**Kick-off: guided compact pneumatic cylinder**

Makers of jigs and small assembly machines keep asking us for a short air cylinder whose tool plate moves in and out without turning. They use it to lift, clamp or stop work. We will sell it from the catalogue, 3,000 a year.

**Performance**
- 40 mm bore, 20 mm stroke, double acting. Pull at least 75% of push.
- Lifts 32 kg vertically at 5 bar, using no more than half the thrust. The load's centre may be 20 mm off the axis.
- Up to 300 mm/s. It must stop the full load at both ends by itself, without metal striking metal.
- Takes 1.2 N m of twist on the plate. Rotational play is 0.2° at most, end to end.
- Normal supply 6 bar, highest 10 bar, proof 15 bar. The air is filtered but not oiled.
- -20 to 70 °C, in workshops that can be damp. Life 5 million double strokes.

**Size and mass**
- Retracted height 75 mm at most, from mounting face to tool face.
- 60 mm wide across the port face, because units stand side by side, and 70 mm deep.
- 0.55 kg at most.

**Interfaces**
- Two G1/8 ports (ISO 228) on one face, with 8 mm of full thread.
- Two M5 socket screws on a diagonal of a 40 mm square, fitted without dismantling the unit.
- Tools bolt to four M6 threads on a 40 mm circle.
- Customers' magnetic switches trip at 3 mT and slide into slots with a 4 mm mouth and 6 mm behind it.

**Cost and service**
- Factory cost €25 at most, seals included.
- Seals can be changed with ordinary hand tools.

We have a general machine shop with assembly benches. Outside suppliers offer castings, sheet work, plastics, rubber, profiles, forgings, heat treatment, plating and catalogue parts.

---

**What the loads ask for**

A 40 mm piston has 1,257 mm² of area. It pushes 628 N at 5 bar, 754 N at 6 bar and 1,257 N at 10 bar. The 32 kg load weighs 314 N, half of the thrust at 5 bar.

Placed 20 mm off the axis, that load makes 314 × 0.02 = 6.3 N m of tilt. Arriving at 300 mm/s it brings ½ × 32 × 0.3² = 1.44 J to the end stop. The stop turns out to load the metal harder than the air pressure does.

**Stopping the plate from turning**

A square piston rod would be simplest. With 0.06 mm of clearance, a 16 mm square rod turns 0.03/8 rad each way, or 0.4° in all, and it needs a square seal. One round guide beside a round rod adds the play of both bushes: 0.06/28.3 rad each way, 0.24° in all. Both miss 0.2°.

Two guides, 56.6 mm apart, turn 0.03/28.3 rad each way, or 0.12° in all. Each then carries only 1,200/56.6 = 21 N from the twist.

Their place follows from the space:
- On the centreline beside the bore, with 10 mm bushes and 2 mm walls, the body becomes 40 + 2 × 14 = 68 mm wide. Turned the other way, one guide stands between the ports and the bore.
- In a separate block above the body, 24 mm of bushes raises the unit from 68.65 to 92.65 mm.
- In the corners of the 40 mm square they cost no width. The mounting screws use one diagonal, the guides the other.

**One closed end, one opening**

The body is 52 mm square and 48.65 mm long. Its bore stops 5 mm short of the rear face, so the rear wall is part of the body. A rear cover like the front one would take 10.65 mm instead of 5 mm, and would add a turned piece, a circlip and a seal to the cost.

The front cover cannot be screwed on at the corners, because all four are taken. A DIN 472 circlip holds it, and pliers open it for service.

**A profile that arrives with its slots**

In steel, the body and plate alone would weigh about 0.66 kg, over the 0.55 kg limit. Steel would also screen the piston's magnet from the switches. Both are 6061-T6 aluminium.

Milling two undercut switch slots and three switch channels into every body would be slow. About 150 m of extrusion a year repays a die, so the outline is extruded solid, then sawn, bored, drilled and honed. The bore is hard anodised and polished.

The wall outside the bore is only 6 mm thick, too little for 8 mm of full G1/8 thread. A rib 6.5 mm high along the port face supplies the rest.

**Stopping 32 kg in two millimetres**

Air cushions with 10 mm spigots would replace 2 mm of bumper at each end and bring the height to about 85 mm. Instead, a moulded TPU ring of 95 Shore A sits in each face of the piston, 2 mm proud.

The worst outward case is 10 bar behind the piston and an empty exhaust. Over 1.6 mm of squeeze the ring absorbs 1.44 J plus 1,257 N × 1.6 mm, 3.5 J in all, which is 2.2 kN on average. The ring stiffens as it flattens, so I estimate a peak of 6.8 kN, still to be tested. Inwards, 1,056 N of air thrust and the 314 N weight push about as hard.

On the outward stop, the load pulls the rod away from the piston with about 6.8 − 1.3 = 5.5 kN. The M6 piston screw at 8 N m clamps with about 8/(0.2 × 0.006) = 6.7 kN, and the M8 plate screw at 12 N m with 7.5 kN. Neither joint should open, but the M6 one has little to spare and belongs in the same test.

**Piston and rod**

The piston is 39.6 mm in diameter and 9 mm long, which just holds a narrow double-acting seal and a magnet ring side by side. It has no wear band. The rods must keep it off the bore, with 0.2 mm of room all round.

A 20 mm rod would leave exactly 75% of the thrust for pulling. At 16 mm, 84% remains, and there are still 3 mm of steel between the M8 thread and the flats. The rod is C45, ground and hard chromed.

**Guides and their bushes**

An 8 mm ball bushing is typically 15 mm outside and would break through the side of the body. Two oil-soaked sintered bronze bushes, 8 × 10 × 12 mm, fit each guide's corner and leave 1 mm of wall. Thin sintered bushes give more than steel-backed ones when pressed in, which spares that wall.

At full stroke 23 mm of each guide still bears in its bushes. If the guides alone took the 6.3 N m tilt, each would see about 80 MPa at its flats, where the M4 hole weakens it. Their holes are open to damp air, so the guides are stainless 304 under the chrome.

**A plate that lets three rods find their own line**

Three rods in three sets of bushes will bind if the plate forces their spacing. Each rod therefore ends in flats inside a loose pocket, 2 mm deep. The pocket lets the rod settle, then keeps it from turning while its screw is tightened.

The plate is milled, 51 mm square and 12 mm thick. Two 9 mm holes pass the heads of the M5 mounting screws.

**Air, seals and switches**

The lower port extends the plate. A 2 mm drilling leads from each port to the end of the bore, beyond the travel of the seal's crown. Notches in the bumpers let air reach the whole piston at the start of a stroke.

Seals are nitrile; the piston and rod seals are rated for 16 bar. Grease, the oil-soaked guide bushes and a PTFE-lined rod bush replace oil in the air. The magnet should give about 5 mT at a switch slot. The cylinder has no cables; hoses and switches belong to the customer's machine.

**Assembly and service**

1. Press in the guide bushes.
2. Build the piston with its seals and magnet, clamp it to the rod and snap in the bumpers.
3. Slide this unit into the greased bore, add the front cover with its bush, seal and O-ring, and fit the circlip.
4. Screw the guides loosely to the plate, lower them into their bushes and start the centre screw.
5. Retract fully, then tighten the centre screw and the guide screws. Close the ports with dust caps.

Hex keys, a spanner and circlip pliers undo all but the pressed bushes. The rod seal lies in a groove inside the cover, so a new seal has to be folded in through the 16.5 mm hole at the front.

**Check against the brief**

- Bore, stroke and double action: met.
- Pull: met, 84% of push.
- 32 kg at 5 bar: met on thrust, counting the load alone; the moving parts add 2 N. With the load 20 mm off centre, the piston's clearance from the bore is to be tested.
- 300 mm/s: to be tested. The 2 mm drillings must pass 1,257 mm² × 300 mm/s = 377 cm³/s.
- Stopping the full load without metal contact: to be tested at both ends with the load on the axis. Missed with it 20 mm off: up to 5.7 kN × 20 mm = 114 N m, 18 times the resting tilt, would push the piston against the bore. As drawn, such loads need a lower speed or an outside stop. Before release, softer stops and stronger guides must keep the piston's metal off the bore; the tilt left on the rods has to be worked out, then tested with the load 20 mm off.
- Twist and play: met by calculation when new, 0.12° in the bushes; wear belongs to the life test.
- 10 bar and 15 bar proof: to be tested. At 15 bar the rear wall, 3.4 mm thick under the screw-head pocket, sees at most about 0.49 × 1.5 × 20.5²/3.4² = 27 MPa.
- Unoiled air: provided for by grease and bushes; wear belongs to the life test.
- Temperature and damp: to be tested.
- Life of 5 million double strokes: to be tested.
- Size: met as drawn, 68.65 mm high retracted, 52 mm wide and 59.5 mm deep with port caps. That leaves 6.35 mm of height for the softer stops. Stronger guides are thicker and need a wider body, as their bushes already leave only 1 mm of wall; 8 mm of width remains. Whether both fit has to be worked out.
- Mass: met as drawn, the pieces add up to about 0.41 kg. To be added up again with the longer, wider body and the thicker guides.
- Ports, mounting and tool threads: met. Switch slots fit; switching is to be tested.
- Seal change with hand tools: met for the piston seal and the O-rings; to be tested for the rod seal, which must be folded in.
- €25: not costed; parts, shop time and assembly have to be added up before release, with the softer stops and stronger guides. The extruded profile, the single cover, the circlip and the bought bushes serve it.

The circlip groove is the weakest place. Its lip has the full 3.8 mm that the standard asks for. A lip of 2.15 mm would save 1.65 mm of body, but falls short of the standard by as much. Only about 1 mm of wall remains behind the groove at the side channels. Full load, speed and pressure together may tire it, and the cover could then burst out, so this thin wall belongs to the life test. The drawing still lacks the softer stops, the stronger guides and the longer, wider body that they need.

There is no brake, so a raised load sinks when air is lost. The catalogue must call for a pilot-operated check valve on the lower port of units that lift, to hold the air in if the hose fails. Like the hoses, it belongs to the customer's machine; before service the load must be lowered or propped, and only then the trapped air vented. The 8 mm gap under the retracted plate can pinch fingers and needs the machine's guard.

design.py (build123d, millimetres) builds the pieces and their assembly, and ends with product, the parts list, where each made piece names the folder of its shop programs. Its other words: bodies: what moves as one, the first standing still; joins: how the copies of a body hold; joints: a tree, each at 0 in the pose drawn; flexible: thin and springy; stops: copies that meet at the end of a range; order: each copy with the way it comes from, and how far; show: about six seconds of the product at work; stands: false if it is held, hung or bolted down; mounted: what a wall, door or bench holds; carries: the load of its use; yearly: how many are made in a year; spec: the ratings, loads, sizes and flows of such a product; drives: what moves each axis; tools: tool points with their payload; tolerances: datums, sizes and fits that matter, by piece.

FILE: design.py
"""Guided compact air cylinder, type: 40 mm bore, 20 mm stroke, double acting, two guide rods, magnet piston."""
import math

from build123d import *


# Cylinder
BORE = 40
STROKE = 20
CLOSED_GAP = 8  # body to plate with the piston home; a pinch point that the machine guards
EXTENSION = 14
WORKING_BAR, HIGHEST_BAR, PROOF_BAR = 6, 10, 15
BREAK = 0.3  # edge breaks and small lead-ins

# Body: the extruded section
BODY_W = 52
BODY_L = 48.65
BODY_CORNER = 2
PROFILE_R = 0.4  # on every corner of the section
RIB_W = 16  # port rib, across its face
RIB_H = 6.5
RIB_FLANK = 30  # degrees
SLOT_ANGLE = 24  # the switch slots beside the rib point at the bore's axis
SLOT_MOUTH = 4
SLOT_FLOOR = 23.8  # from the axis
SLOT_W, SLOT_H = 6, 3.7  # undercut behind the mouth
CHANNEL_MOUTH = 19  # switch channels in the other three faces
CHANNEL_DEPTH = 2.8
CHANNEL_LIP = 1.3
CHANNEL_UNDERCUT = 1
FIN_W = 2.2

# Body: the bore, closed at the rear
HARD_COAT_UM = 25  # half of it grows outward
HONED_D = BORE + 0.04  # under the coat; coated and polished, the bore is 40 H8
REAR_WALL = 5  # one piece with the body: it takes the inward knock, and needs no ring or seal
RELIEF_D, RELIEF_L, RELIEF_R = BORE + 1, 3.5, 1.2  # run-out for the hone; it also leads the air round the piston
RELIEF_RAMP = 30  # degrees
HEAD_POCKET_D, HEAD_POCKET_DEPTH = 10, 1.6  # clears the piston screw even with the bumper pressed flat

# Body: cover seat, with the groove for a circlip DIN 472 42 x 1.75
SEAT_D = 42
CLIP_LIP = 3.8  # face to groove: the standard's full length; the groove is left bare
CLIP_GROOVE_D, CLIP_GROOVE_W = 44.5, 1.85  # the tool leaves R0.15 in its corners
FLANGE_ROOM = 1.5  # shoulder to groove
FRONT_SEAT = CLIP_LIP + CLIP_GROOVE_W + FLANGE_ROOM
BORE_LEAD, BORE_LEAD_L = 0.4, 0.7  # 30 degree lead-in for the seals
CLIP_T, CLIP_BACK, CLIP_LUG, CLIP_HOLE, CLIP_GAP = 1.75, 4.1, 5.9, 2.5, 7.1

# Body: corner holes
CORNER_PITCH = 40
GUIDES = [(side * CORNER_PITCH / 2, side * CORNER_PITCH / 2) for side in (-1, 1)]
MOUNTS = [(-x, y) for x, y in GUIDES]
GUIDE_CLEAR_D = 8.5  # runs through to the rear face
MOUNT_D = 5.5  # for M5 socket screws ISO 4762
MOUNT_CBORE_D = 10
MOUNT_CBORE_DEPTH = 7  # at both ends
# Sintered bushes, r6 in H6: they yield more than a steel shell, so the 1 mm corner walls stay under 150 MPa
GUIDE_BUSH_OD, GUIDE_BUSH_L, GUIDE_BUSH_CHAMFER = 10, 12, 0.3
GUIDE_BUSHES = 2  # on each rod
GUIDE_BUSH_SUNK = 0.5
GUIDE_SEAT_DEPTH = GUIDE_BUSHES * GUIDE_BUSH_L + GUIDE_BUSH_SUNK

# Body: ports G1/8, ISO 228
PORT_Y = -BODY_W / 2 - RIB_H
PORT_Z = (11, 36)  # extend, retract: the upper one stays below the cover's seat
PORT_THREAD, PORT_PITCH, PORT_CORE = 9.73, 0.907, 8.8
PORT_THREAD_DEPTH, PORT_DEPTH = 9.8, 11.2  # 8 of full thread from the face, and two pitches of run-out
AIR_D = 2  # drillings from the ports into the bore

# Rod cover
SPIGOT_D, SPIGOT_L = BORE - 0.05, 3.5
FLANGE_D, FLANGE_T = SEAT_D - 0.2, FLANGE_ROOM - 0.1  # stays under the groove, so that the circlip always enters
FLANGE_CHAMFER = 0.3  # under the flange: it clears the R0.4 that the tool leaves in the corner of the seat
ORING_CORD, COVER_ORING_ID = 1.5, 37
GLAND_DEPTH, GLAND_W = 1.15, 2.15  # squeezes the cord by 16 to 27%
GLAND_LAND = 0.6  # flange to O-ring groove
BOSS_D, BOSS_PROUD, BOSS_R = 28, 3, 0.8
BOSS_ROOT_R = 1.5  # as large as the lugs of the closed circlip allow
ROD_CLEAR_D = 16.5
ROD_BUSH_OD, ROD_BUSH_L, ROD_BUSH_LEAD, ROD_BUSH_JOINT = 18, 6, 0.6, 0.2
ROD_BUSH_SUNK = 0.3
ROD_SEAL_OD, ROD_SEAL_H, ROD_SEAL_GROOVE_W = 22, 3, 3.3
ROD_SEAL_WALL = 1.2  # groove to the top of the boss
SEAL_PRELOAD = 0.3  # a lip stands out by this before fitting
ROD_COVER_L = SPIGOT_L + FRONT_SEAT + BOSS_PROUD

# Bumpers of 95 Shore A, one in each face of the piston
BUMPER_OD, BUMPER_ID, BUMPER_T = 25, 19, 4
BUMPER_DRAFT = 1  # degrees
BUMPER_SEAT_D, BUMPER_SEAT_DEPTH = 28, 2  # wider than the ring, which needs the room to bulge
BEAD_D, BEAD_T = 28.8, 0.7
UNDERCUT_D, UNDERCUT_W = 29, 0.8
VENTS, VENT_W, VENT_DEPTH = 4, 2, 0.7
BUMPER_PROUD = BUMPER_T - BUMPER_SEAT_DEPTH

# Piston
PISTON_D, PISTON_L = BORE - 0.4, 9  # it stays clear of the bore: the three rods take side loads and moments
PISTON_SEAL_ID, PISTON_SEAL_W, PISTON_GROOVE_W = 32, 2.8, 3.15
PISTON_SEAL_WAIST = 1.8
SEAL_LAND = 1.15  # on both sides of the seal
MAGNET_OD, MAGNET_ID, MAGNET_T, MAGNET_SLIT = 39.2, 32, 2.5, 0.5  # 5 mT amid a switch slot, where cylinder switches trip at 3
MAGNET_GROOVE_W = 2.65
SEAL_Z = PISTON_L - SEAL_LAND - PISTON_GROOVE_W / 2  # middles of the grooves, from the rear face
MAGNET_Z = SEAL_Z - PISTON_GROOVE_W / 2 - SEAL_LAND - MAGNET_GROOVE_W / 2
SHOULDER_Z = PISTON_L - BUMPER_SEAT_DEPTH  # the rod bears on the floor of the front recess

# Rods: the drawn sizes are those under the chrome
ROD_D = 16
GUIDE_D = 8
ROD_CLEARANCE = 0.07
CHROME_UM = 20
ROD_CHAMFER = 0.5
KEY_DEPTH = 2  # each rod ends in a pocket of the plate, which holds it by its flats
FLATS_AF, FLATS_L = 14, 4.5 + KEY_DEPTH
FLATS_TURN = -20  # degrees from the port face
ROD_LEAD_L = 1  # lead-in for the rod seal
STUD_D, STUD_CLEARANCE = 10, 0.03  # centres the piston
STUD_L = SHOULDER_Z - BUMPER_SEAT_DEPTH - 0.3  # ends inside the piston, so that the screw clamps it
STUD_RELIEF_D, STUD_RELIEF_L = 6.6, 2  # before the stud's thread: it takes the run-out under the screw's head
JOINT_GLAND_D, JOINT_GLAND_L = STUD_D + 2 * GLAND_DEPTH, GLAND_W  # in the piston, for the O-ring on the stud
GUIDE_L = 54  # ends inside the body even with the rear bumper pressed flat
GUIDE_FLATS_AF, GUIDE_FLATS_L = 6.5, KEY_DEPTH + 0.1
# Blind threads: the tap goes four pitches or more past the tip of the screw
STUD_TAP, STUD_TAP_PITCH, STUD_TAP_CORE, STUD_TAP_DEPTH, STUD_DRILL_DEPTH = 6, 1, 5, 14, 16
ROD_TAP, ROD_TAP_PITCH, ROD_TAP_CORE, ROD_TAP_DEPTH, ROD_DRILL_DEPTH = 8, 1.25, 6.8, 16.5, 19
GUIDE_TAP, GUIDE_TAP_PITCH, GUIDE_TAP_CORE, GUIDE_TAP_DEPTH, GUIDE_DRILL_DEPTH = 4, 0.7, 3.3, 10, 12
DRILL_POINT = 140  # degrees

# Tooling plate
PLATE_W, PLATE_T = 51, 12
CENTRE_CBORE_D = 14
CENTRE_CBORE_DEPTH, CENTRE_HOLE_D = 5.5, 9
GUIDE_CBORE_D = 8
GUIDE_CBORE_DEPTH, GUIDE_HOLE_D = 5, 4.5
# Pockets for the rods: length, width, corner radius. The rods float in them until they are tightened
ROD_POCKET = (ROD_D + 0.6, FLATS_AF + 0.3, 3.5)
GUIDE_POCKET = (GUIDE_D + 0.4, GUIDE_FLATS_AF + 0.3, 2.2)
GUIDE_TURN = 45  # degrees: the longer float lies along the line through the rods
ACCESS_D = 9  # passes the head of an M5 mounting screw
TOOL_CIRCLE, TOOL_HOLES = 40, 4
TOOL_TAP, TOOL_TAP_PITCH, TOOL_TAP_CORE = 6, 1, 5

# Socket screws: thread, length, head diameter, head height, key. They bear on aluminium, hence the low torques.
CENTRE_SCREW = (ROD_TAP, 16, 13, 5, 5)  # DIN 7984, 12 N m
GUIDE_SCREW = (GUIDE_TAP, 12, 7, 4, 3)  # ISO 4762, 2 N m
# Flanged button screw ISO 7380-2: thread, length, flange diameter, head height, flange height, dome diameter, key
PISTON_SCREW = (STUD_TAP, 10, 13.6, 3.3, 1.2, 10, 4)  # 8 N m

# Port caps
CAP_D, CAP_FLANGE_T, CAP_EDGE_R = 12, 1, 0.3
CAP_HOLLOW_D, CAP_STEP = 6.4, 2.2
CAP_SHANK_L, CAP_WALL, CAP_KEY = 6, 1.2, 5

# Heights above the rear face
ROD_COVER_Z = BODY_L - FRONT_SEAT - SPIGOT_L
HOME_Z = REAR_WALL + BUMPER_PROUD
PISTON_Z = HOME_Z + EXTENSION
PLATE_Z = BODY_L + CLOSED_GAP + EXTENSION
ROD_L = BODY_L + CLOSED_GAP + KEY_DEPTH - HOME_Z - SHOULDER_Z  # shoulder to end
AIR_Z = (PORT_Z[0] - 3, PORT_Z[1] + 1.3)  # beyond the travel of the piston seal, with the bumpers pressed flat
assert math.isclose(HOME_Z + PISTON_L + STROKE + BUMPER_PROUD, ROD_COVER_Z)

UP = (Align.CENTER, Align.CENTER, Align.MIN)
DOWN = (Align.CENTER, Align.CENTER, Align.MAX)


def rims(part, d, *heights):
    """The round edges of diameter d that lie at these heights."""
    return part.edges().filter_by(GeomType.CIRCLE).filter_by(
        lambda e: abs(2 * e.radius - d) < 0.001 and any(abs(e.arc_center.Z - z) < 0.001 for z in heights))


def ring(inner_d, outer_d, z, width):
    """The room of a turned groove, from z upward."""
    with BuildPart(mode=Mode.PRIVATE) as room:
        with BuildSketch(Plane.XY.offset(z)):
            Circle(outer_d / 2)
            Circle(inner_d / 2, mode=Mode.SUBTRACT)
        extrude(amount=width)
    return room.part


def point_length(d):
    return d / 2 / math.tan(math.radians(DRILL_POINT / 2))


def tapped_hole(z, thread, core, tap_depth, drill_depth):
    """The room of a blind tapped hole down from z, with its countersink and drill point."""
    with BuildPart(mode=Mode.PRIVATE) as room:
        with BuildSketch(Plane.XZ):
            Polygon((0, z), (0, z - drill_depth - point_length(core)), (core / 2, z - drill_depth), (core / 2, z - tap_depth),
                    (thread / 2, z - tap_depth), (thread / 2, z - BREAK), (thread / 2 + BREAK, z), align=None)
        revolve(axis=Axis.Z)
    return room.part


def body_section():
    """The outline of the extrusion."""
    outward = (Align.CENTER, Align.MAX)
    with BuildSketch(mode=Mode.PRIVATE) as section:
        Rectangle(BODY_W, BODY_W)
        chamfer(section.vertices(), BODY_CORNER)
        with Locations((0, -BODY_W / 2)):  # port rib
            Trapezoid(RIB_W + 2 * RIB_H * math.tan(math.radians(RIB_FLANK)), RIB_H, 90 - RIB_FLANK, rotation=180, align=(Align.CENTER, Align.MIN))
        with Locations(*[Rot(0, 0, side * SLOT_ANGLE) * Pos(0, -SLOT_FLOOR) for side in (-1, 1)]):  # switch slots
            Rectangle(SLOT_W, SLOT_H, align=outward, mode=Mode.SUBTRACT)
            Rectangle(SLOT_MOUTH, 2 * RIB_H, align=outward, mode=Mode.SUBTRACT)
        with Locations(*[Rot(0, 0, turn) * Pos(0, CHANNEL_DEPTH - BODY_W / 2) for turn in (90, 180, 270)]):  # channels
            Rectangle(CHANNEL_MOUTH + 2 * CHANNEL_UNDERCUT, CHANNEL_DEPTH - CHANNEL_LIP, align=outward, mode=Mode.SUBTRACT)
            Rectangle(CHANNEL_MOUTH, CHANNEL_DEPTH, align=outward, mode=Mode.SUBTRACT)
            Rectangle(FIN_W, CHANNEL_DEPTH, align=outward)
        fillet(section.vertices(), PROFILE_R)
    return section.sketch


def bore_room():
    """Relief, bore, cover seat and circlip groove, from the rear wall to the front face."""
    shoulder, lip, relief = BODY_L - FRONT_SEAT, BODY_L - CLIP_LIP, REAR_WALL + RELIEF_L
    ramp = (RELIEF_D - HONED_D) / 2 / math.tan(math.radians(RELIEF_RAMP))
    with BuildPart(mode=Mode.PRIVATE) as room:
        with BuildSketch(Plane.XZ):
            Polygon((0, REAR_WALL), (RELIEF_D / 2, REAR_WALL), (RELIEF_D / 2, relief - ramp), (HONED_D / 2, relief),
                    (HONED_D / 2, shoulder - BORE_LEAD_L), (HONED_D / 2 + BORE_LEAD, shoulder), (SEAT_D / 2, shoulder),
                    (SEAT_D / 2, lip - CLIP_GROOVE_W), (CLIP_GROOVE_D / 2, lip - CLIP_GROOVE_W), (CLIP_GROOVE_D / 2, lip), (SEAT_D / 2, lip),
                    (SEAT_D / 2, BODY_L - BREAK), (SEAT_D / 2 + BREAK, BODY_L), (0, BODY_L), align=None)
        revolve(axis=Axis.Z)
        fillet(rims(room, RELIEF_D, REAR_WALL), RELIEF_R)
    return room.part


def make_body():
    """Origin: the middle of the rear face."""
    with BuildPart() as body:
        with BuildSketch():
            add(body_section())
        extrude(amount=BODY_L)
        add(bore_room(), mode=Mode.SUBTRACT)
        with Locations((0, 0, REAR_WALL)):
            Hole(HEAD_POCKET_D / 2, HEAD_POCKET_DEPTH)
        with Locations(*[(x, y, BODY_L) for x, y in GUIDES]):
            CounterBoreHole(GUIDE_CLEAR_D / 2, GUIDE_BUSH_OD / 2, GUIDE_SEAT_DEPTH)
        with Locations(*[(x, y, BODY_L) for x, y in MOUNTS]):
            CounterBoreHole(MOUNT_D / 2, MOUNT_CBORE_D / 2, MOUNT_CBORE_DEPTH)
        with Locations(*MOUNTS):
            Cylinder(MOUNT_CBORE_D / 2, MOUNT_CBORE_DEPTH, align=UP, mode=Mode.SUBTRACT)
        chamfer(rims(body, GUIDE_BUSH_OD, BODY_L) + rims(body, MOUNT_CBORE_D, 0) + rims(body, GUIDE_CLEAR_D, 0), BREAK)
        with Locations(*[Location((0, PORT_Y, z), (90, 0, 0)) for z in PORT_Z]):
            Cone(PORT_THREAD / 2, PORT_THREAD / 2 + BREAK, BREAK, align=DOWN, mode=Mode.SUBTRACT)
            Cylinder(PORT_THREAD / 2, PORT_THREAD_DEPTH, align=DOWN, mode=Mode.SUBTRACT)
            Cylinder(PORT_CORE / 2, PORT_DEPTH, align=DOWN, mode=Mode.SUBTRACT)
        with Locations(*[Location((0, PORT_Y, z), (90, 0, 0)) for z in AIR_Z]):
            Cylinder(AIR_D / 2, -PORT_Y, align=DOWN, mode=Mode.SUBTRACT)
    return body.part


def make_rod_cover():
    """Origin: the middle of the inner face."""
    with BuildPart() as cover:
        Cylinder(BOSS_D / 2, ROD_COVER_L, align=UP)
        Cylinder(SPIGOT_D / 2, SPIGOT_L, align=UP)
        with Locations((0, 0, SPIGOT_L)):
            Cylinder(FLANGE_D / 2, FLANGE_T, align=UP)
        add(ring(BORE - 2 * GLAND_DEPTH, BORE, SPIGOT_L - GLAND_LAND - GLAND_W, GLAND_W), mode=Mode.SUBTRACT)
        fillet(rims(cover, BOSS_D, ROD_COVER_L), BOSS_R)
        fillet(rims(cover, BOSS_D, SPIGOT_L + FLANGE_T), BOSS_ROOT_R)
        Hole(ROD_CLEAR_D / 2)
        Cylinder(ROD_BUSH_OD / 2, ROD_BUSH_SUNK + ROD_BUSH_L, align=UP, mode=Mode.SUBTRACT)
        with Locations((0, 0, ROD_COVER_L - ROD_SEAL_WALL)):
            Cylinder(ROD_SEAL_OD / 2, ROD_SEAL_GROOVE_W, align=DOWN, mode=Mode.SUBTRACT)
        chamfer(rims(cover, SPIGOT_D, 0) + rims(cover, ROD_BUSH_OD, 0) + rims(cover, ROD_CLEAR_D, ROD_COVER_L), BREAK)
        chamfer(rims(cover, FLANGE_D, SPIGOT_L), FLANGE_CHAMFER)
    return cover.part


def bumper_seat():
    """The room of a recess up from z = 0, undercut for the bumper's bead."""
    with BuildPart(mode=Mode.PRIVATE) as room:
        Cylinder(BUMPER_SEAT_D / 2, BUMPER_SEAT_DEPTH, align=UP)
        Cone(BUMPER_SEAT_D / 2 + BREAK, BUMPER_SEAT_D / 2, BREAK, align=UP)
        with Locations((0, 0, BUMPER_SEAT_DEPTH)):
            Cylinder(UNDERCUT_D / 2, UNDERCUT_W, align=DOWN)
    return room.part


def make_piston():
    """Origin: the middle of the rear face."""
    with BuildPart() as piston:
        Cylinder(PISTON_D / 2, PISTON_L, align=UP)
        add(ring(PISTON_SEAL_ID, BORE, SEAL_Z - PISTON_GROOVE_W / 2, PISTON_GROOVE_W), mode=Mode.SUBTRACT)
        add(ring(MAGNET_ID, BORE, MAGNET_Z - MAGNET_GROOVE_W / 2, MAGNET_GROOVE_W), mode=Mode.SUBTRACT)
        with Locations(Location(), Location((0, 0, PISTON_L), (180, 0, 0))):
            add(bumper_seat(), mode=Mode.SUBTRACT)
        with Locations((0, 0, SHOULDER_Z)):
            CounterBoreHole(STUD_D / 2, JOINT_GLAND_D / 2, JOINT_GLAND_L)
        chamfer(rims(piston, PISTON_D, 0, PISTON_L) + rims(piston, STUD_D, BUMPER_SEAT_DEPTH) + rims(piston, JOINT_GLAND_D, SHOULDER_Z), BREAK)
    return piston.part


def flats(z, across, length):
    """The room of two flats, down from a rod's end at z."""
    with BuildPart(mode=Mode.PRIVATE) as room:
        with BuildSketch(Plane.XY.offset(z)):
            Rectangle(2 * across, 2 * across)
            Rectangle(2 * across, across, mode=Mode.SUBTRACT)
        extrude(amount=-length)
    return room.part


def make_piston_rod():
    """Origin: the shoulder on which the piston is clamped."""
    r, stud_d = (ROD_D - ROD_CLEARANCE) / 2, STUD_D - STUD_CLEARANCE
    with BuildPart() as rod:
        Cylinder(r, ROD_L - ROD_LEAD_L, align=UP)
        with Locations((0, 0, ROD_L)):
            Cone(r, r - ROD_CHAMFER, ROD_LEAD_L, align=DOWN)
        Cylinder(stud_d / 2, STUD_L, align=DOWN)
        chamfer(rims(rod, stud_d, -STUD_L), ROD_CHAMFER)
        with Locations(Rot(180, 0, 0)):
            add(tapped_hole(STUD_L, STUD_TAP, STUD_TAP_CORE, STUD_TAP_DEPTH, STUD_DRILL_DEPTH), mode=Mode.SUBTRACT)
        with Locations(Location((0, 0, -STUD_L), (180, 0, 0))):
            CounterSinkHole(STUD_RELIEF_D / 2, STUD_RELIEF_D / 2 + BREAK, STUD_RELIEF_L, 90)
        with Locations((0, 0, STUD_RELIEF_L - STUD_L)):
            Cone(STUD_RELIEF_D / 2, 0, point_length(STUD_RELIEF_D), align=UP, mode=Mode.SUBTRACT)
        add(tapped_hole(ROD_L, ROD_TAP, ROD_TAP_CORE, ROD_TAP_DEPTH, ROD_DRILL_DEPTH), mode=Mode.SUBTRACT)
        add(flats(ROD_L, FLATS_AF, FLATS_L), mode=Mode.SUBTRACT)
    return rod.part


def make_guide_rod():
    """Origin: the free end."""
    d = GUIDE_D - ROD_CLEARANCE
    with BuildPart() as rod:
        Cylinder(d / 2, GUIDE_L, align=UP)
        chamfer(rims(rod, d, 0), ROD_CHAMFER)
        chamfer(rims(rod, d, GUIDE_L), BREAK)
        add(tapped_hole(GUIDE_L, GUIDE_TAP, GUIDE_TAP_CORE, GUIDE_TAP_DEPTH, GUIDE_DRILL_DEPTH), mode=Mode.SUBTRACT)
        add(flats(GUIDE_L, GUIDE_FLATS_AF, GUIDE_FLATS_L), mode=Mode.SUBTRACT)
    return rod.part


def make_plate():
    """Origin: the middle of the underside."""
    with BuildPart() as plate:
        Box(PLATE_W, PLATE_W, PLATE_T, align=UP)
        fillet(plate.edges().filter_by(Axis.Z), PROFILE_R)
        with BuildSketch():
            RectangleRounded(*ROD_POCKET, rotation=FLATS_TURN)
            with Locations(*GUIDES):
                RectangleRounded(*GUIDE_POCKET, rotation=GUIDE_TURN)
        extrude(amount=KEY_DEPTH, mode=Mode.SUBTRACT)
        chamfer(plate.edges().group_by(Axis.Z)[0] + plate.edges().group_by(Axis.Z)[-1], BREAK)
        with Locations((0, 0, PLATE_T)):
            CounterBoreHole(CENTRE_HOLE_D / 2, CENTRE_CBORE_D / 2, CENTRE_CBORE_DEPTH)
            with Locations(*GUIDES):
                CounterBoreHole(GUIDE_HOLE_D / 2, GUIDE_CBORE_D / 2, GUIDE_CBORE_DEPTH)
            with Locations(*MOUNTS):
                Hole(ACCESS_D / 2)
            with PolarLocations(TOOL_CIRCLE / 2, TOOL_HOLES):
                Hole(TOOL_TAP / 2)
        chamfer(rims(plate, ACCESS_D, 0, PLATE_T), BREAK)
        chamfer(rims(plate, CENTRE_CBORE_D, PLATE_T) + rims(plate, GUIDE_CBORE_D, PLATE_T), BREAK)
    return plate.part


def make_bumper():
    """Origin: the floor of its seat."""
    lean = math.tan(math.radians(BUMPER_DRAFT))
    with BuildPart() as bumper:
        with BuildSketch(Plane.XZ):
            Polygon((BUMPER_ID / 2, 0), (BEAD_D / 2, 0), (BEAD_D / 2, BEAD_T), (BUMPER_OD / 2, BEAD_T),
                    (BUMPER_OD / 2 - lean * (BUMPER_T - BEAD_T), BUMPER_T), (BUMPER_ID / 2 - lean * BUMPER_T, BUMPER_T), align=None)
        revolve(axis=Axis.Z)
        with BuildSketch(Plane.XY.offset(BUMPER_T)):  # notches let the air reach the whole piston
            with PolarLocations(BUMPER_OD / 2, VENTS):
                Rectangle(BUMPER_OD / 2, VENT_W)
        extrude(amount=-VENT_DEPTH, mode=Mode.SUBTRACT)
    return bumper.part


def make_magnet():
    """Rubber-bonded ring, slit so that it opens over the piston's rim. Origin: its middle plane."""
    with BuildPart() as magnet:
        with BuildSketch():
            Circle(MAGNET_OD / 2)
            Circle(MAGNET_ID / 2, mode=Mode.SUBTRACT)
            with Locations(Rot(0, 0, GUIDE_TURN) * Pos(MAGNET_OD / 2, 0)):  # towards a corner, away from the switches
                Rectangle(MAGNET_OD / 2, MAGNET_SLIT, mode=Mode.SUBTRACT)
        extrude(amount=MAGNET_T / 2, both=True)
    return magnet.part


def make_port_cap():
    """Screw-in dust plug for a G1/8 port. Origin: the port's face; the shank points to -z."""
    with BuildPart() as cap:
        Cylinder(CAP_D / 2, CAP_FLANGE_T, align=UP)
        Cylinder(PORT_THREAD / 2, CAP_SHANK_L, align=DOWN)
        fillet(rims(cap, CAP_D, CAP_FLANGE_T), CAP_EDGE_R)
        chamfer(rims(cap, PORT_THREAD, -CAP_SHANK_L), PORT_PITCH / 2)
        with Locations((0, 0, CAP_FLANGE_T)):
            Hole(CAP_HOLLOW_D / 2, CAP_STEP)
        with BuildSketch():
            RegularPolygon(CAP_KEY / 2, 6, major_radius=False)
        extrude(amount=CAP_WALL - CAP_SHANK_L, mode=Mode.SUBTRACT)
    return cap.part


def make_circlip():
    """DIN 472, as sprung into its groove; the gap is at -y."""
    outer = CLIP_GROOVE_D / 2
    reach, across = outer - CLIP_LUG + CLIP_HOLE, CLIP_GAP / 2 + CLIP_HOLE
    turn = math.asin(across / reach)
    with BuildPart() as clip:
        with BuildSketch() as flat:
            Circle(outer + CLIP_BACK)
            with Locations((0, -0.2 * CLIP_BACK)):
                Circle(outer - 0.8 * CLIP_BACK, mode=Mode.SUBTRACT)  # the ring thins towards its lugs
            with Locations(Rot(0, 0, math.degrees(turn)) * Pos(-CLIP_GAP / 4, -outer)):
                Rectangle(2 * CLIP_HOLE + CLIP_GAP / 2, 2 * CLIP_LUG)
            mirror(about=Plane.YZ)
            Circle(outer, mode=Mode.INTERSECT)
            Rectangle(CLIP_GAP, 2 * outer, align=(Align.CENTER, Align.MAX), mode=Mode.SUBTRACT)
            fillet(flat.vertices(), 0.2 * CLIP_BACK)
            with Locations(*[(side * across, -reach * math.cos(turn)) for side in (-1, 1)]):
                Circle(CLIP_HOLE / 2, mode=Mode.SUBTRACT)  # for the pliers
        extrude(amount=CLIP_T)
    return clip.part


def make_guide_bush():
    with BuildPart() as bush:
        Cylinder(GUIDE_BUSH_OD / 2, GUIDE_BUSH_L, align=UP)
        Hole(GUIDE_D / 2)
        chamfer(bush.edges().filter_by(GeomType.CIRCLE), GUIDE_BUSH_CHAMFER)
    return bush.part


def make_rod_bush():
    with BuildPart() as bush:
        Cylinder(ROD_BUSH_OD / 2, ROD_BUSH_L, align=UP)
        chamfer(bush.edges().filter_by(GeomType.CIRCLE), ROD_BUSH_LEAD, ROD_BUSH_LEAD * math.tan(math.radians(20)),
                reference=bush.faces().filter_by(GeomType.CYLINDER)[0])
        Hole(ROD_D / 2)
        chamfer(rims(bush, ROD_D, 0, ROD_BUSH_L), 0.2)
        with Locations((0, -ROD_BUSH_OD / 2, 0)):
            Box(ROD_BUSH_JOINT, ROD_BUSH_OD, ROD_BUSH_L, align=UP, mode=Mode.SUBTRACT)
    return bush.part


def make_rod_seal():
    """U-cup with its lips drawn free. Origin: the heel; the lips open to -z, towards the pressure."""
    middle, half, h = (ROD_SEAL_OD + ROD_D) / 4, (ROD_SEAL_OD - ROD_D) / 4, ROD_SEAL_H
    side = [(0.85 * half, 0), (0.9 * half, -0.4 * h), (half + SEAL_PRELOAD, -0.85 * h), (0.9 * half, -h), (0.5 * half, -h), (0.15 * half, -0.5 * h)]
    with BuildPart() as seal:
        with BuildSketch(Plane.XZ):
            Polygon(*[(middle - x, z) for x, z in side], *[(middle + x, z) for x, z in reversed(side)], align=None)
        revolve(axis=Axis.Z)
    return seal.part


def make_piston_seal():
    """Narrow double-acting seal, drawn free: a foot in the groove and a round crown. Origin: its middle plane."""
    root, crown = PISTON_SEAL_ID / 2 - SEAL_PRELOAD, BORE / 2 + SEAL_PRELOAD
    with BuildPart() as seal:
        with BuildSketch(Plane.XZ):
            with Locations(((root + crown) / 2, 0)):
                SlotOverall(crown - root, PISTON_SEAL_WAIST)
            with Locations((root + PISTON_SEAL_W / 2, 0)):
                Circle(PISTON_SEAL_W / 2)
        revolve(axis=Axis.Z)
    return seal.part


def make_oring(inner_d):
    with BuildPart() as oring:
        Torus((inner_d + ORING_CORD) / 2, ORING_CORD / 2)
    return oring.part


def make_socket_screw(d, length, head_d, head_h, key):
    with BuildPart() as screw:
        Cylinder(head_d / 2, head_h, align=UP)
        Cylinder(d / 2, length, align=DOWN)
        chamfer(rims(screw, head_d, head_h) + rims(screw, d, -length), d / 12)
        with BuildSketch(Plane.XY.offset(head_h)):
            RegularPolygon(key / 2, 6, major_radius=False)
        extrude(amount=-0.75 * key, mode=Mode.SUBTRACT)
    return screw.part


def make_piston_screw(d, length, flange_d, head_h, flange_h, dome_d, key):
    with BuildPart() as screw:
        with BuildSketch(Plane.XZ):
            with BuildLine():
                Polyline((0.6 * key, head_h), (0, head_h), (0, -length), (d / 2, -length), (d / 2, 0), (flange_d / 2, 0), (flange_d / 2, flange_h), (dome_d / 2, flange_h))
                RadiusArc((0.6 * key, head_h), (dome_d / 2, flange_h), d)
            make_face()
        revolve(axis=Axis.Z)
        chamfer(rims(screw, d, -length), d / 12)
        with BuildSketch(Plane.XY.offset(head_h)):
            RegularPolygon(key / 2, 6, major_radius=False)
        extrude(amount=-0.55 * key, mode=Mode.SUBTRACT)
    return screw.part


if __name__ == "__main__":
    bumper, port_cap = make_bumper(), make_port_cap()
    guide_rod, guide_bush, guide_screw = make_guide_rod(), make_guide_bush(), make_socket_screw(*GUIDE_SCREW)
    FLIP = (180, 0, 0)
    bush_z = [BODY_L - GUIDE_SEAT_DEPTH + k * GUIDE_BUSH_L for k in range(GUIDE_BUSHES)]
    assembly = Compound(children=[
        Location((0, 0, 0)) * make_body(),  # Body-1
        *[Location((x, y, z)) * guide_bush for z in bush_z for x, y in GUIDES],  # Guide bush
        Location((0, 0, ROD_COVER_Z)) * make_rod_cover(),  # Rod cover-1
        Location((0, 0, BODY_L - FRONT_SEAT - GLAND_LAND - GLAND_W / 2)) * make_oring(COVER_ORING_ID),  # Cover O-ring-1
        Location((0, 0, BODY_L - FRONT_SEAT + FLANGE_ROOM)) * make_circlip(),  # Circlip-1
        Location((0, 0, BODY_L + BOSS_PROUD - ROD_SEAL_WALL)) * make_rod_seal(),  # Rod seal-1
        Location((0, 0, ROD_COVER_Z + ROD_BUSH_SUNK)) * make_rod_bush(),  # Rod bush-1
        *[Location((0, PORT_Y, z), (90, 0, 0)) * port_cap for z in PORT_Z],  # Port cap
        Location((0, 0, PISTON_Z)) * make_piston(),  # Piston-1
        Location((0, 0, PISTON_Z + SEAL_Z)) * make_piston_seal(),  # Piston seal-1
        Location((0, 0, PISTON_Z + MAGNET_Z)) * make_magnet(),  # Magnet ring-1
        Location((0, 0, PISTON_Z + SHOULDER_Z)) * bumper,  # Bumper-1
        Location((0, 0, PISTON_Z + BUMPER_SEAT_DEPTH), FLIP) * bumper,  # Bumper-2
        Location((0, 0, PISTON_Z + SHOULDER_Z - JOINT_GLAND_L / 2)) * make_oring(STUD_D),  # Piston O-ring-1
        Location((0, 0, PISTON_Z + BUMPER_SEAT_DEPTH), FLIP) * make_piston_screw(*PISTON_SCREW),  # Piston screw, thread lock-1
        Location((0, 0, PISTON_Z + SHOULDER_Z), (0, 0, FLATS_TURN)) * make_piston_rod(),  # Piston rod-1
        *[Location((x, y, PLATE_Z + KEY_DEPTH - GUIDE_L), (0, 0, GUIDE_TURN)) * guide_rod for x, y in GUIDES],  # Guide rod
        Location((0, 0, PLATE_Z)) * make_plate(),  # Tooling plate-1
        Location((0, 0, PLATE_Z + PLATE_T - CENTRE_CBORE_DEPTH)) * make_socket_screw(*CENTRE_SCREW),  # Centre screw, thread lock-1
        *[Location((x, y, PLATE_Z + PLATE_T - GUIDE_CBORE_DEPTH)) * guide_screw for x, y in GUIDES],  # Guide screw, thread lock
    ])


def thrust(bar):
    """Newtons on the whole piston, before friction."""
    return math.floor(bar / 10 * math.pi * BORE**2 / 4)


def thread(male, d, pitch, start, end):
    return {"male": male, "d": d, "pitch": pitch, "from": start, "to": end}


def put(*copies, way, travel):
    return {"put": list(copies), "from": [0, 0, way], "travel": travel}


def fit(d, z, size, **more):
    """A round feature on the piece's axis."""
    return {"at": [0, 0, z], "d": d, "size": size, **more}


def level(r, z, place):
    """A face that is square to the piece's axis, by a point at radius r."""
    return {"at": [0, r, z], "place": place}


PAYLOAD_KG = 32  # half of the thrust at 5 bar
TWIST_NMM = 1200  # about the rod, taken by the guides
SPEED = 300  # mm/s, set by the machine's exhaust throttles
# The payload at full speed brings 1.44 J. At 10 bar it presses a bumper in by 1.6 of its 2 mm, and the knock on the cover
KNOCK = 6800

POCKETS = [(Rot(0, 0, FLATS_TURN), ROD_POCKET), *[(Pos(x, y) * Rot(0, 0, GUIDE_TURN), GUIDE_POCKET) for x, y in GUIDES]]
POCKET_SIDES = [(place * Pos(u * length / 2, v * width / 2, KEY_DEPTH / 2)).position for place, (length, width, _) in POCKETS for u, v in ((1, 0), (-1, 0), (0, 1), (0, -1))]
BUTTON, CENTRE = "Piston screw, thread lock-1", "Centre screw, thread lock-1"
GUIDE_SCREWS = ["Guide screw, thread lock-1", "Guide screw, thread lock-2"]
BUSHES = [f"Guide bush-{k + 1}" for k in range(GUIDE_BUSHES * len(GUIDES))]

# Supply: filtered air at 1.5 to 10 bar from the machine's 5/2 valve. The lower port extends the plate and the upper port
# retracts it, once their dust caps are out. The cylinder is greased for life and needs no oil in the air.
# It has no electric part, so there are no cables: the machine's own switches lie in the slots and sense the magnet.
product = {
    "name": "40 x 20 guided compact pneumatic cylinder",
    "yearly": 3000,
    "pieces": {
        "Body": {"folder": "body", "material": "aluminium 6061-T6", "finish": "anodised aluminium",
                 "threads": [thread(False, PORT_THREAD, PORT_PITCH, [0, PORT_Y, z], [0, PORT_Y + PORT_THREAD_DEPTH, z]) for z in PORT_Z]},
        "Tooling plate": {"folder": "tooling_plate", "material": "aluminium 6061-T6", "finish": "black anodised"},
        "Piston rod": {"folder": "piston_rod", "material": "steel C45", "finish": "chrome",
                       "threads": [thread(False, STUD_TAP, STUD_TAP_PITCH, [0, 0, STUD_RELIEF_L - STUD_L], [0, 0, STUD_TAP_DEPTH - STUD_L]),
                                   thread(False, ROD_TAP, ROD_TAP_PITCH, [0, 0, ROD_L], [0, 0, ROD_L - ROD_TAP_DEPTH])]},
        "Guide rod": {"folder": "guide_rod", "material": "stainless steel 304", "finish": "chrome"},
        "Rod cover": {"folder": "rod_cover", "material": "aluminium 6061-T6", "finish": "anodised aluminium"},
        "Piston": {"folder": "piston", "material": "aluminium 6061-T6", "finish": "anodised aluminium"},
        "Bumper": {"folder": "bumper", "material": "TPU", "finish": "#c9a24a plastic"},
        "Port cap": {"bought": "screw-in dust plug G1/8, flange 12, LDPE", "material": "LDPE", "finish": "#2f6ff0 plastic", "grams": 0.4,
                     "threads": [thread(True, PORT_THREAD, PORT_PITCH, [0, 0, 0], [0, 0, -CAP_SHANK_L])]},
        "Circlip": {"bought": "bore circlip DIN 472 42 x 1.75, groove 44.5 x 1.85", "material": "spring steel", "finish": "blackened spring steel", "grams": 5.4, "flexible": True},
        "Guide bush": {"bought": "sintered bronze bush 8 x 10 x 12, thin wall, outside r6", "material": "sintered bronze SINT-A50, oil-soaked", "finish": "bronze", "grams": 2.2},
        "Rod bush": {"bought": "wrapped composite bush 16 x 18 x 6", "material": "mild steel strip with sintered bronze and PTFE lining", "finish": "tin-plated steel", "grams": 2.4},
        "Magnet ring": {"bought": "split magnet ring for a 40 mm piston, 39.2 x 32 x 2.5, bonded ferrite, 0.24 T, magnetised along", "material": "rubber NBR, filled with ferrite", "finish": "#4a3b33 rubber", "grams": 3.7},
        "Rod seal": {"bought": "pneumatic rod seal 16 x 22 x 3, NBR u-cup, 16 bar", "material": "rubber NBR", "finish": "black rubber", "grams": 0.5},
        "Piston seal": {"bought": "pneumatic piston seal 40 x 32 x 2.8, NBR, double acting, 16 bar", "material": "rubber NBR", "finish": "black rubber", "grams": 1.3},
        "Cover O-ring": {"bought": "ORING 37x1.5", "material": "rubber NBR"},
        "Piston O-ring": {"bought": "ORING 10x1.5", "material": "rubber NBR"},
        "Piston screw, thread lock": {"bought": "flanged button head socket screw ISO 7380-2 M6 x 10, class 10.9", "material": "bolt steel 23MnB4", "finish": "blackened steel", "grams": 4,
                                      "threads": [thread(True, STUD_TAP, STUD_TAP_PITCH, [0, 0, 0], [0, 0, -PISTON_SCREW[1]])]},
        "Centre screw, thread lock": {"bought": "low head socket screw DIN 7984 M8 x 16, class 8.8", "material": "bolt steel 23MnB4", "finish": "nickel-plated steel", "grams": 10,
                                      "threads": [thread(True, ROD_TAP, ROD_TAP_PITCH, [0, 0, 0], [0, 0, -CENTRE_SCREW[1]])]},
        "Guide screw, thread lock": {"bought": "ISO4762 M4x12", "finish": "nickel-plated steel"},
    },
    "bodies": {
        "frame": ["Body-1"],
        "slide": ["Piston-1", "Piston seal-1", "Magnet ring-1", "Bumper-1", "Bumper-2", "Piston O-ring-1", BUTTON, "Piston rod-1",
                  "Guide rod-1", "Guide rod-2", "Tooling plate-1", CENTRE, *GUIDE_SCREWS],
    },
    "joins": [
        *[[bush, "Body-1", "press"] for bush in BUSHES],
        ["Rod bush-1", "Rod cover-1", "press"],
        ["Bumper-1", "Piston-1", "snap"],
        ["Bumper-2", "Piston-1", "snap"],
        ["Magnet ring-1", "Piston-1", "snap"],
    ],
    "joints": [{"name": "lift", "type": "slide", "on": "frame", "moves": "slide", "at": [0, 0, BODY_L], "axis": [0, 0, 1], "range": [-EXTENSION, STROKE - EXTENSION]}],
    "stops": [{"joint": "lift", "at": -EXTENSION, "between": ["Bumper-2", "Body-1"]},
              {"joint": "lift", "at": STROKE - EXTENSION, "between": ["Bumper-1", "Rod cover-1"]}],
    # The drive is the cylinder itself. These are its pushing forces before friction; it pulls with 84% of them
    "drives": [{"joint": "lift", "by": ["Body-1", "Piston-1"], "rated": thrust(WORKING_BAR), "peak": thrust(HIGHEST_BAR), "speed": SPEED}],
    "tools": [{"on": "Tooling plate-1", "at": [0, 0, PLATE_Z + PLATE_T], "payload_kg": PAYLOAD_KG}],
    "order": [
        {"put": ["Body-1"]},
        put(*BUSHES[:2], way=1, travel=30),
        put(*BUSHES[2:], way=1, travel=20),
        {"group": "piston unit", "steps": [
            {"put": ["Piston-1"]},
            put("Magnet ring-1", way=-1, travel=10),
            put("Piston seal-1", way=1, travel=10),
            put("Piston O-ring-1", way=1, travel=10),
            put("Piston rod-1", way=1, travel=20),
            put(BUTTON, way=-1, travel=15),
            put("Bumper-1", way=1, travel=50),
            put("Bumper-2", way=-1, travel=15)]},
        put("@piston unit", way=1, travel=40),  # bore, rods, seals and O-rings get 1 g of lithium grease NLGI 2
        {"group": "rod end", "steps": [
            {"put": ["Rod cover-1"]},
            put("Rod seal-1", way=-1, travel=20),  # it is packed with grease and folded to pass the bore
            put("Rod bush-1", way=-1, travel=15),
            put("Cover O-ring-1", way=-1, travel=10)]},
        put("@rod end", way=1, travel=40),  # a sleeve over the flats guards the seal's lip
        put("Circlip-1", way=1, travel=35),
        {"group": "plate unit", "steps": [
            {"put": ["Tooling plate-1"]},
            put("Guide rod-1", "Guide rod-2", way=-1, travel=10),
            put(*GUIDE_SCREWS, way=1, travel=25)]},
        put("@plate unit", way=1, travel=60),
        # The plate's three screws get their torque last, from above, with the piston home; its pockets keep the rods from turning
        put(CENTRE, way=1, travel=30),
        {"put": ["Port cap-1", "Port cap-2"], "from": [0, -1, 0], "travel": 12},
    ],
    "show": [{"move": {"lift": lift}, "seconds": seconds} for lift, seconds in
             [(-EXTENSION, 1), (STROKE - EXTENSION, 0.8), (STROKE - EXTENSION, 0.6), (-EXTENSION, 0.8),
              (STROKE - EXTENSION, 0.8), (STROKE - EXTENSION, 0.6), (-EXTENSION, 0.8), (0, 0.6)]],
    "carries": [{"on": ["Tooling plate-1"], "newtons": round(9.81 * PAYLOAD_KG)}],
    "stands": False,  # it is bolted to its machine
    "mounted": ["Body-1"],
    # Limits hold before coating. The bought bushes close to H7 in their seats; the chromed rods run in them with 0.03 to 0.06.
    "tolerances": {
        "Body": {"general": "ISO 2768-mK", "datums": [[0, PORT_Y + RIB_H, BODY_L], [0, HONED_D / 2, BODY_L / 2], [BODY_W / 2, CORNER_PITCH / 2, BODY_L / 2]],
                 "features": [fit(HONED_D, BODY_L / 2, [-0.01, 0.02], ra=0.2),
                              fit(SEAT_D, BODY_L - CLIP_LIP / 2, "H10"),
                              fit(CLIP_GROOVE_D, BODY_L - CLIP_LIP - CLIP_GROOVE_W / 2, "H12"),  # and CLIP_GROOVE_W +0.14/0 wide
                              level((SEAT_D + CLIP_GROOVE_D) / 4, BODY_L - CLIP_LIP, 0.04),
                              level(SEAT_D / 2 - BREAK, BODY_L - FRONT_SEAT, 0.04),
                              level(BUMPER_OD / 2, REAR_WALL, 0.1),
                              *[{"at": [x, y, BODY_L - GUIDE_BUSH_L], "d": GUIDE_BUSH_OD, "size": "H6", "position": 0.05} for x, y in GUIDES]]},
        "Rod cover": {"general": "ISO 2768-mK", "datums": [[0, FLANGE_D / 2 - FLANGE_CHAMFER - 0.1, SPIGOT_L], [0, SPIGOT_D / 2, SPIGOT_L - GLAND_LAND / 2]],
                      "features": [*[fit(SPIGOT_D, z, "h7") for z in (GLAND_LAND, SPIGOT_L - GLAND_LAND / 2)],
                                   fit(BORE - 2 * GLAND_DEPTH, SPIGOT_L - GLAND_LAND - GLAND_W / 2, "h8", ra=0.8),
                                   fit(FLANGE_D, SPIGOT_L + FLANGE_T / 2, "h10"),
                                   level(FLANGE_D / 2 - 1, SPIGOT_L + FLANGE_T, 0.05),
                                   fit(ROD_BUSH_OD, ROD_BUSH_L / 2, "H7", position=0.03),
                                   fit(ROD_SEAL_OD, ROD_COVER_L - ROD_SEAL_WALL - ROD_SEAL_H / 2, "H9", ra=0.8),
                                   fit(ROD_CLEAR_D, ROD_COVER_L - ROD_SEAL_WALL / 2, "H11")]},
        "Piston": {"general": "ISO 2768-mK", "datums": [[0, BUMPER_ID / 2, SHOULDER_Z], [0, STUD_D / 2, SHOULDER_Z / 2]],
                   "features": [fit(STUD_D, SHOULDER_Z / 2, "H8"),
                                fit(PISTON_D, PISTON_L - SEAL_LAND / 2, "h9", position=0.03),
                                fit(PISTON_SEAL_ID, SEAL_Z, "h9", position=0.03, ra=0.8),
                                fit(MAGNET_ID, MAGNET_Z, "h9"),
                                fit(JOINT_GLAND_D, SHOULDER_Z - JOINT_GLAND_L / 2, "H9", ra=0.8),
                                *[fit(BUMPER_SEAT_D, z, "H11") for z in (UNDERCUT_W, PISTON_L - UNDERCUT_W)],
                                level(BUMPER_ID / 2, BUMPER_SEAT_DEPTH, 0.05)]},
        "Piston rod": {"general": "ISO 2768-mK", "datums": [[0, ROD_D / 2 - 1, 0], [0, (ROD_D - ROD_CLEARANCE) / 2, ROD_L / 2]],
                       "features": [fit(ROD_D - ROD_CLEARANCE, ROD_L / 2, "h6", ra=0.2),
                                    fit(STUD_D - STUD_CLEARANCE, -STUD_L / 2, "h7", position=0.03, ra=0.8),
                                    level(STUD_D / 2 - 1, -STUD_L, 0.1),
                                    *[{"at": [0, side * FLATS_AF / 2, ROD_L - FLATS_L / 2], "place": 0.04} for side in (-1, 1)]]},
        "Guide rod": {"general": "ISO 2768-fH", "datums": [[GUIDE_D / 2 - 1, 0, GUIDE_L], [0, (GUIDE_D - ROD_CLEARANCE) / 2, GUIDE_L / 2]],
                      "features": [fit(GUIDE_D - ROD_CLEARANCE, GUIDE_L / 2, "h6", ra=0.2),
                                   *[{"at": [0, side * GUIDE_FLATS_AF / 2, GUIDE_L - KEY_DEPTH / 2], "place": 0.04} for side in (-1, 1)]]},
        "Tooling plate": {"general": "ISO 2768-fH", "datums": [[TOOL_CIRCLE / 4, TOOL_CIRCLE / 4, 0], [0, CENTRE_HOLE_D / 2, 2 * KEY_DEPTH]],
                          "features": [*[{"at": [x, y, 2 * KEY_DEPTH], "d": GUIDE_HOLE_D, "size": "H12", "position": 0.1} for x, y in GUIDES],
                                       *[{"at": list(side), "place": 0.04} for side in POCKET_SIDES]]},
    },
    "spec": {
        "size": [BODY_W, BODY_W + RIB_H + CAP_FLANGE_T, PLATE_Z + PLATE_T],
        "grams": 460,
        "celsius": [-20, 70],
        "mates": [["Body-1", "G1/8"], ["Tooling plate-1", f"PCD {TOOL_CIRCLE}"]],
        "loads": [{"in": "Body-1", "bar": PROOF_BAR}, {"joint": "lift", "newtons": thrust(HIGHEST_BAR)},
                  {"on": "Rod cover-1", "newtons": KNOCK, "way": [0, 0, 1], "at": [0, 0, ROD_COVER_Z]},
                  {"on": "Tooling plate-1", "newtons": round(9.81 * PAYLOAD_KG), "way": [0, 0, -1], "at": [TOOL_CIRCLE / 2, 0, PLATE_Z + PLATE_T]},
                  {"on": "Tooling plate-1", "newtons": TWIST_NMM / (TOOL_CIRCLE / 2), "way": [1, 0, 0], "at": [0, TOOL_CIRCLE / 2, PLATE_Z + PLATE_T]}],
        "work": [{"drive": "lift", "by": "fluid", "out": "lift", "travel": STROKE, "newtons": round(9.81 * PAYLOAD_KG), "rated": thrust(WORKING_BAR)}],
        "flows": [{"of": "air", "bar": HIGHEST_BAR, "bore": AIR_D, "in": [0, PORT_Y + PORT_THREAD_DEPTH, PORT_Z[0]], "out": [0, -BOSS_D / 2, (REAR_WALL + PISTON_Z) / 2]},
                  {"of": "air", "bar": HIGHEST_BAR, "bore": AIR_D, "in": [0, PORT_Y + PORT_THREAD_DEPTH, PORT_Z[1]], "out": [0, -BOSS_D / 2, (PISTON_Z + PISTON_L + ROD_COVER_Z) / 2]}],
    },
}
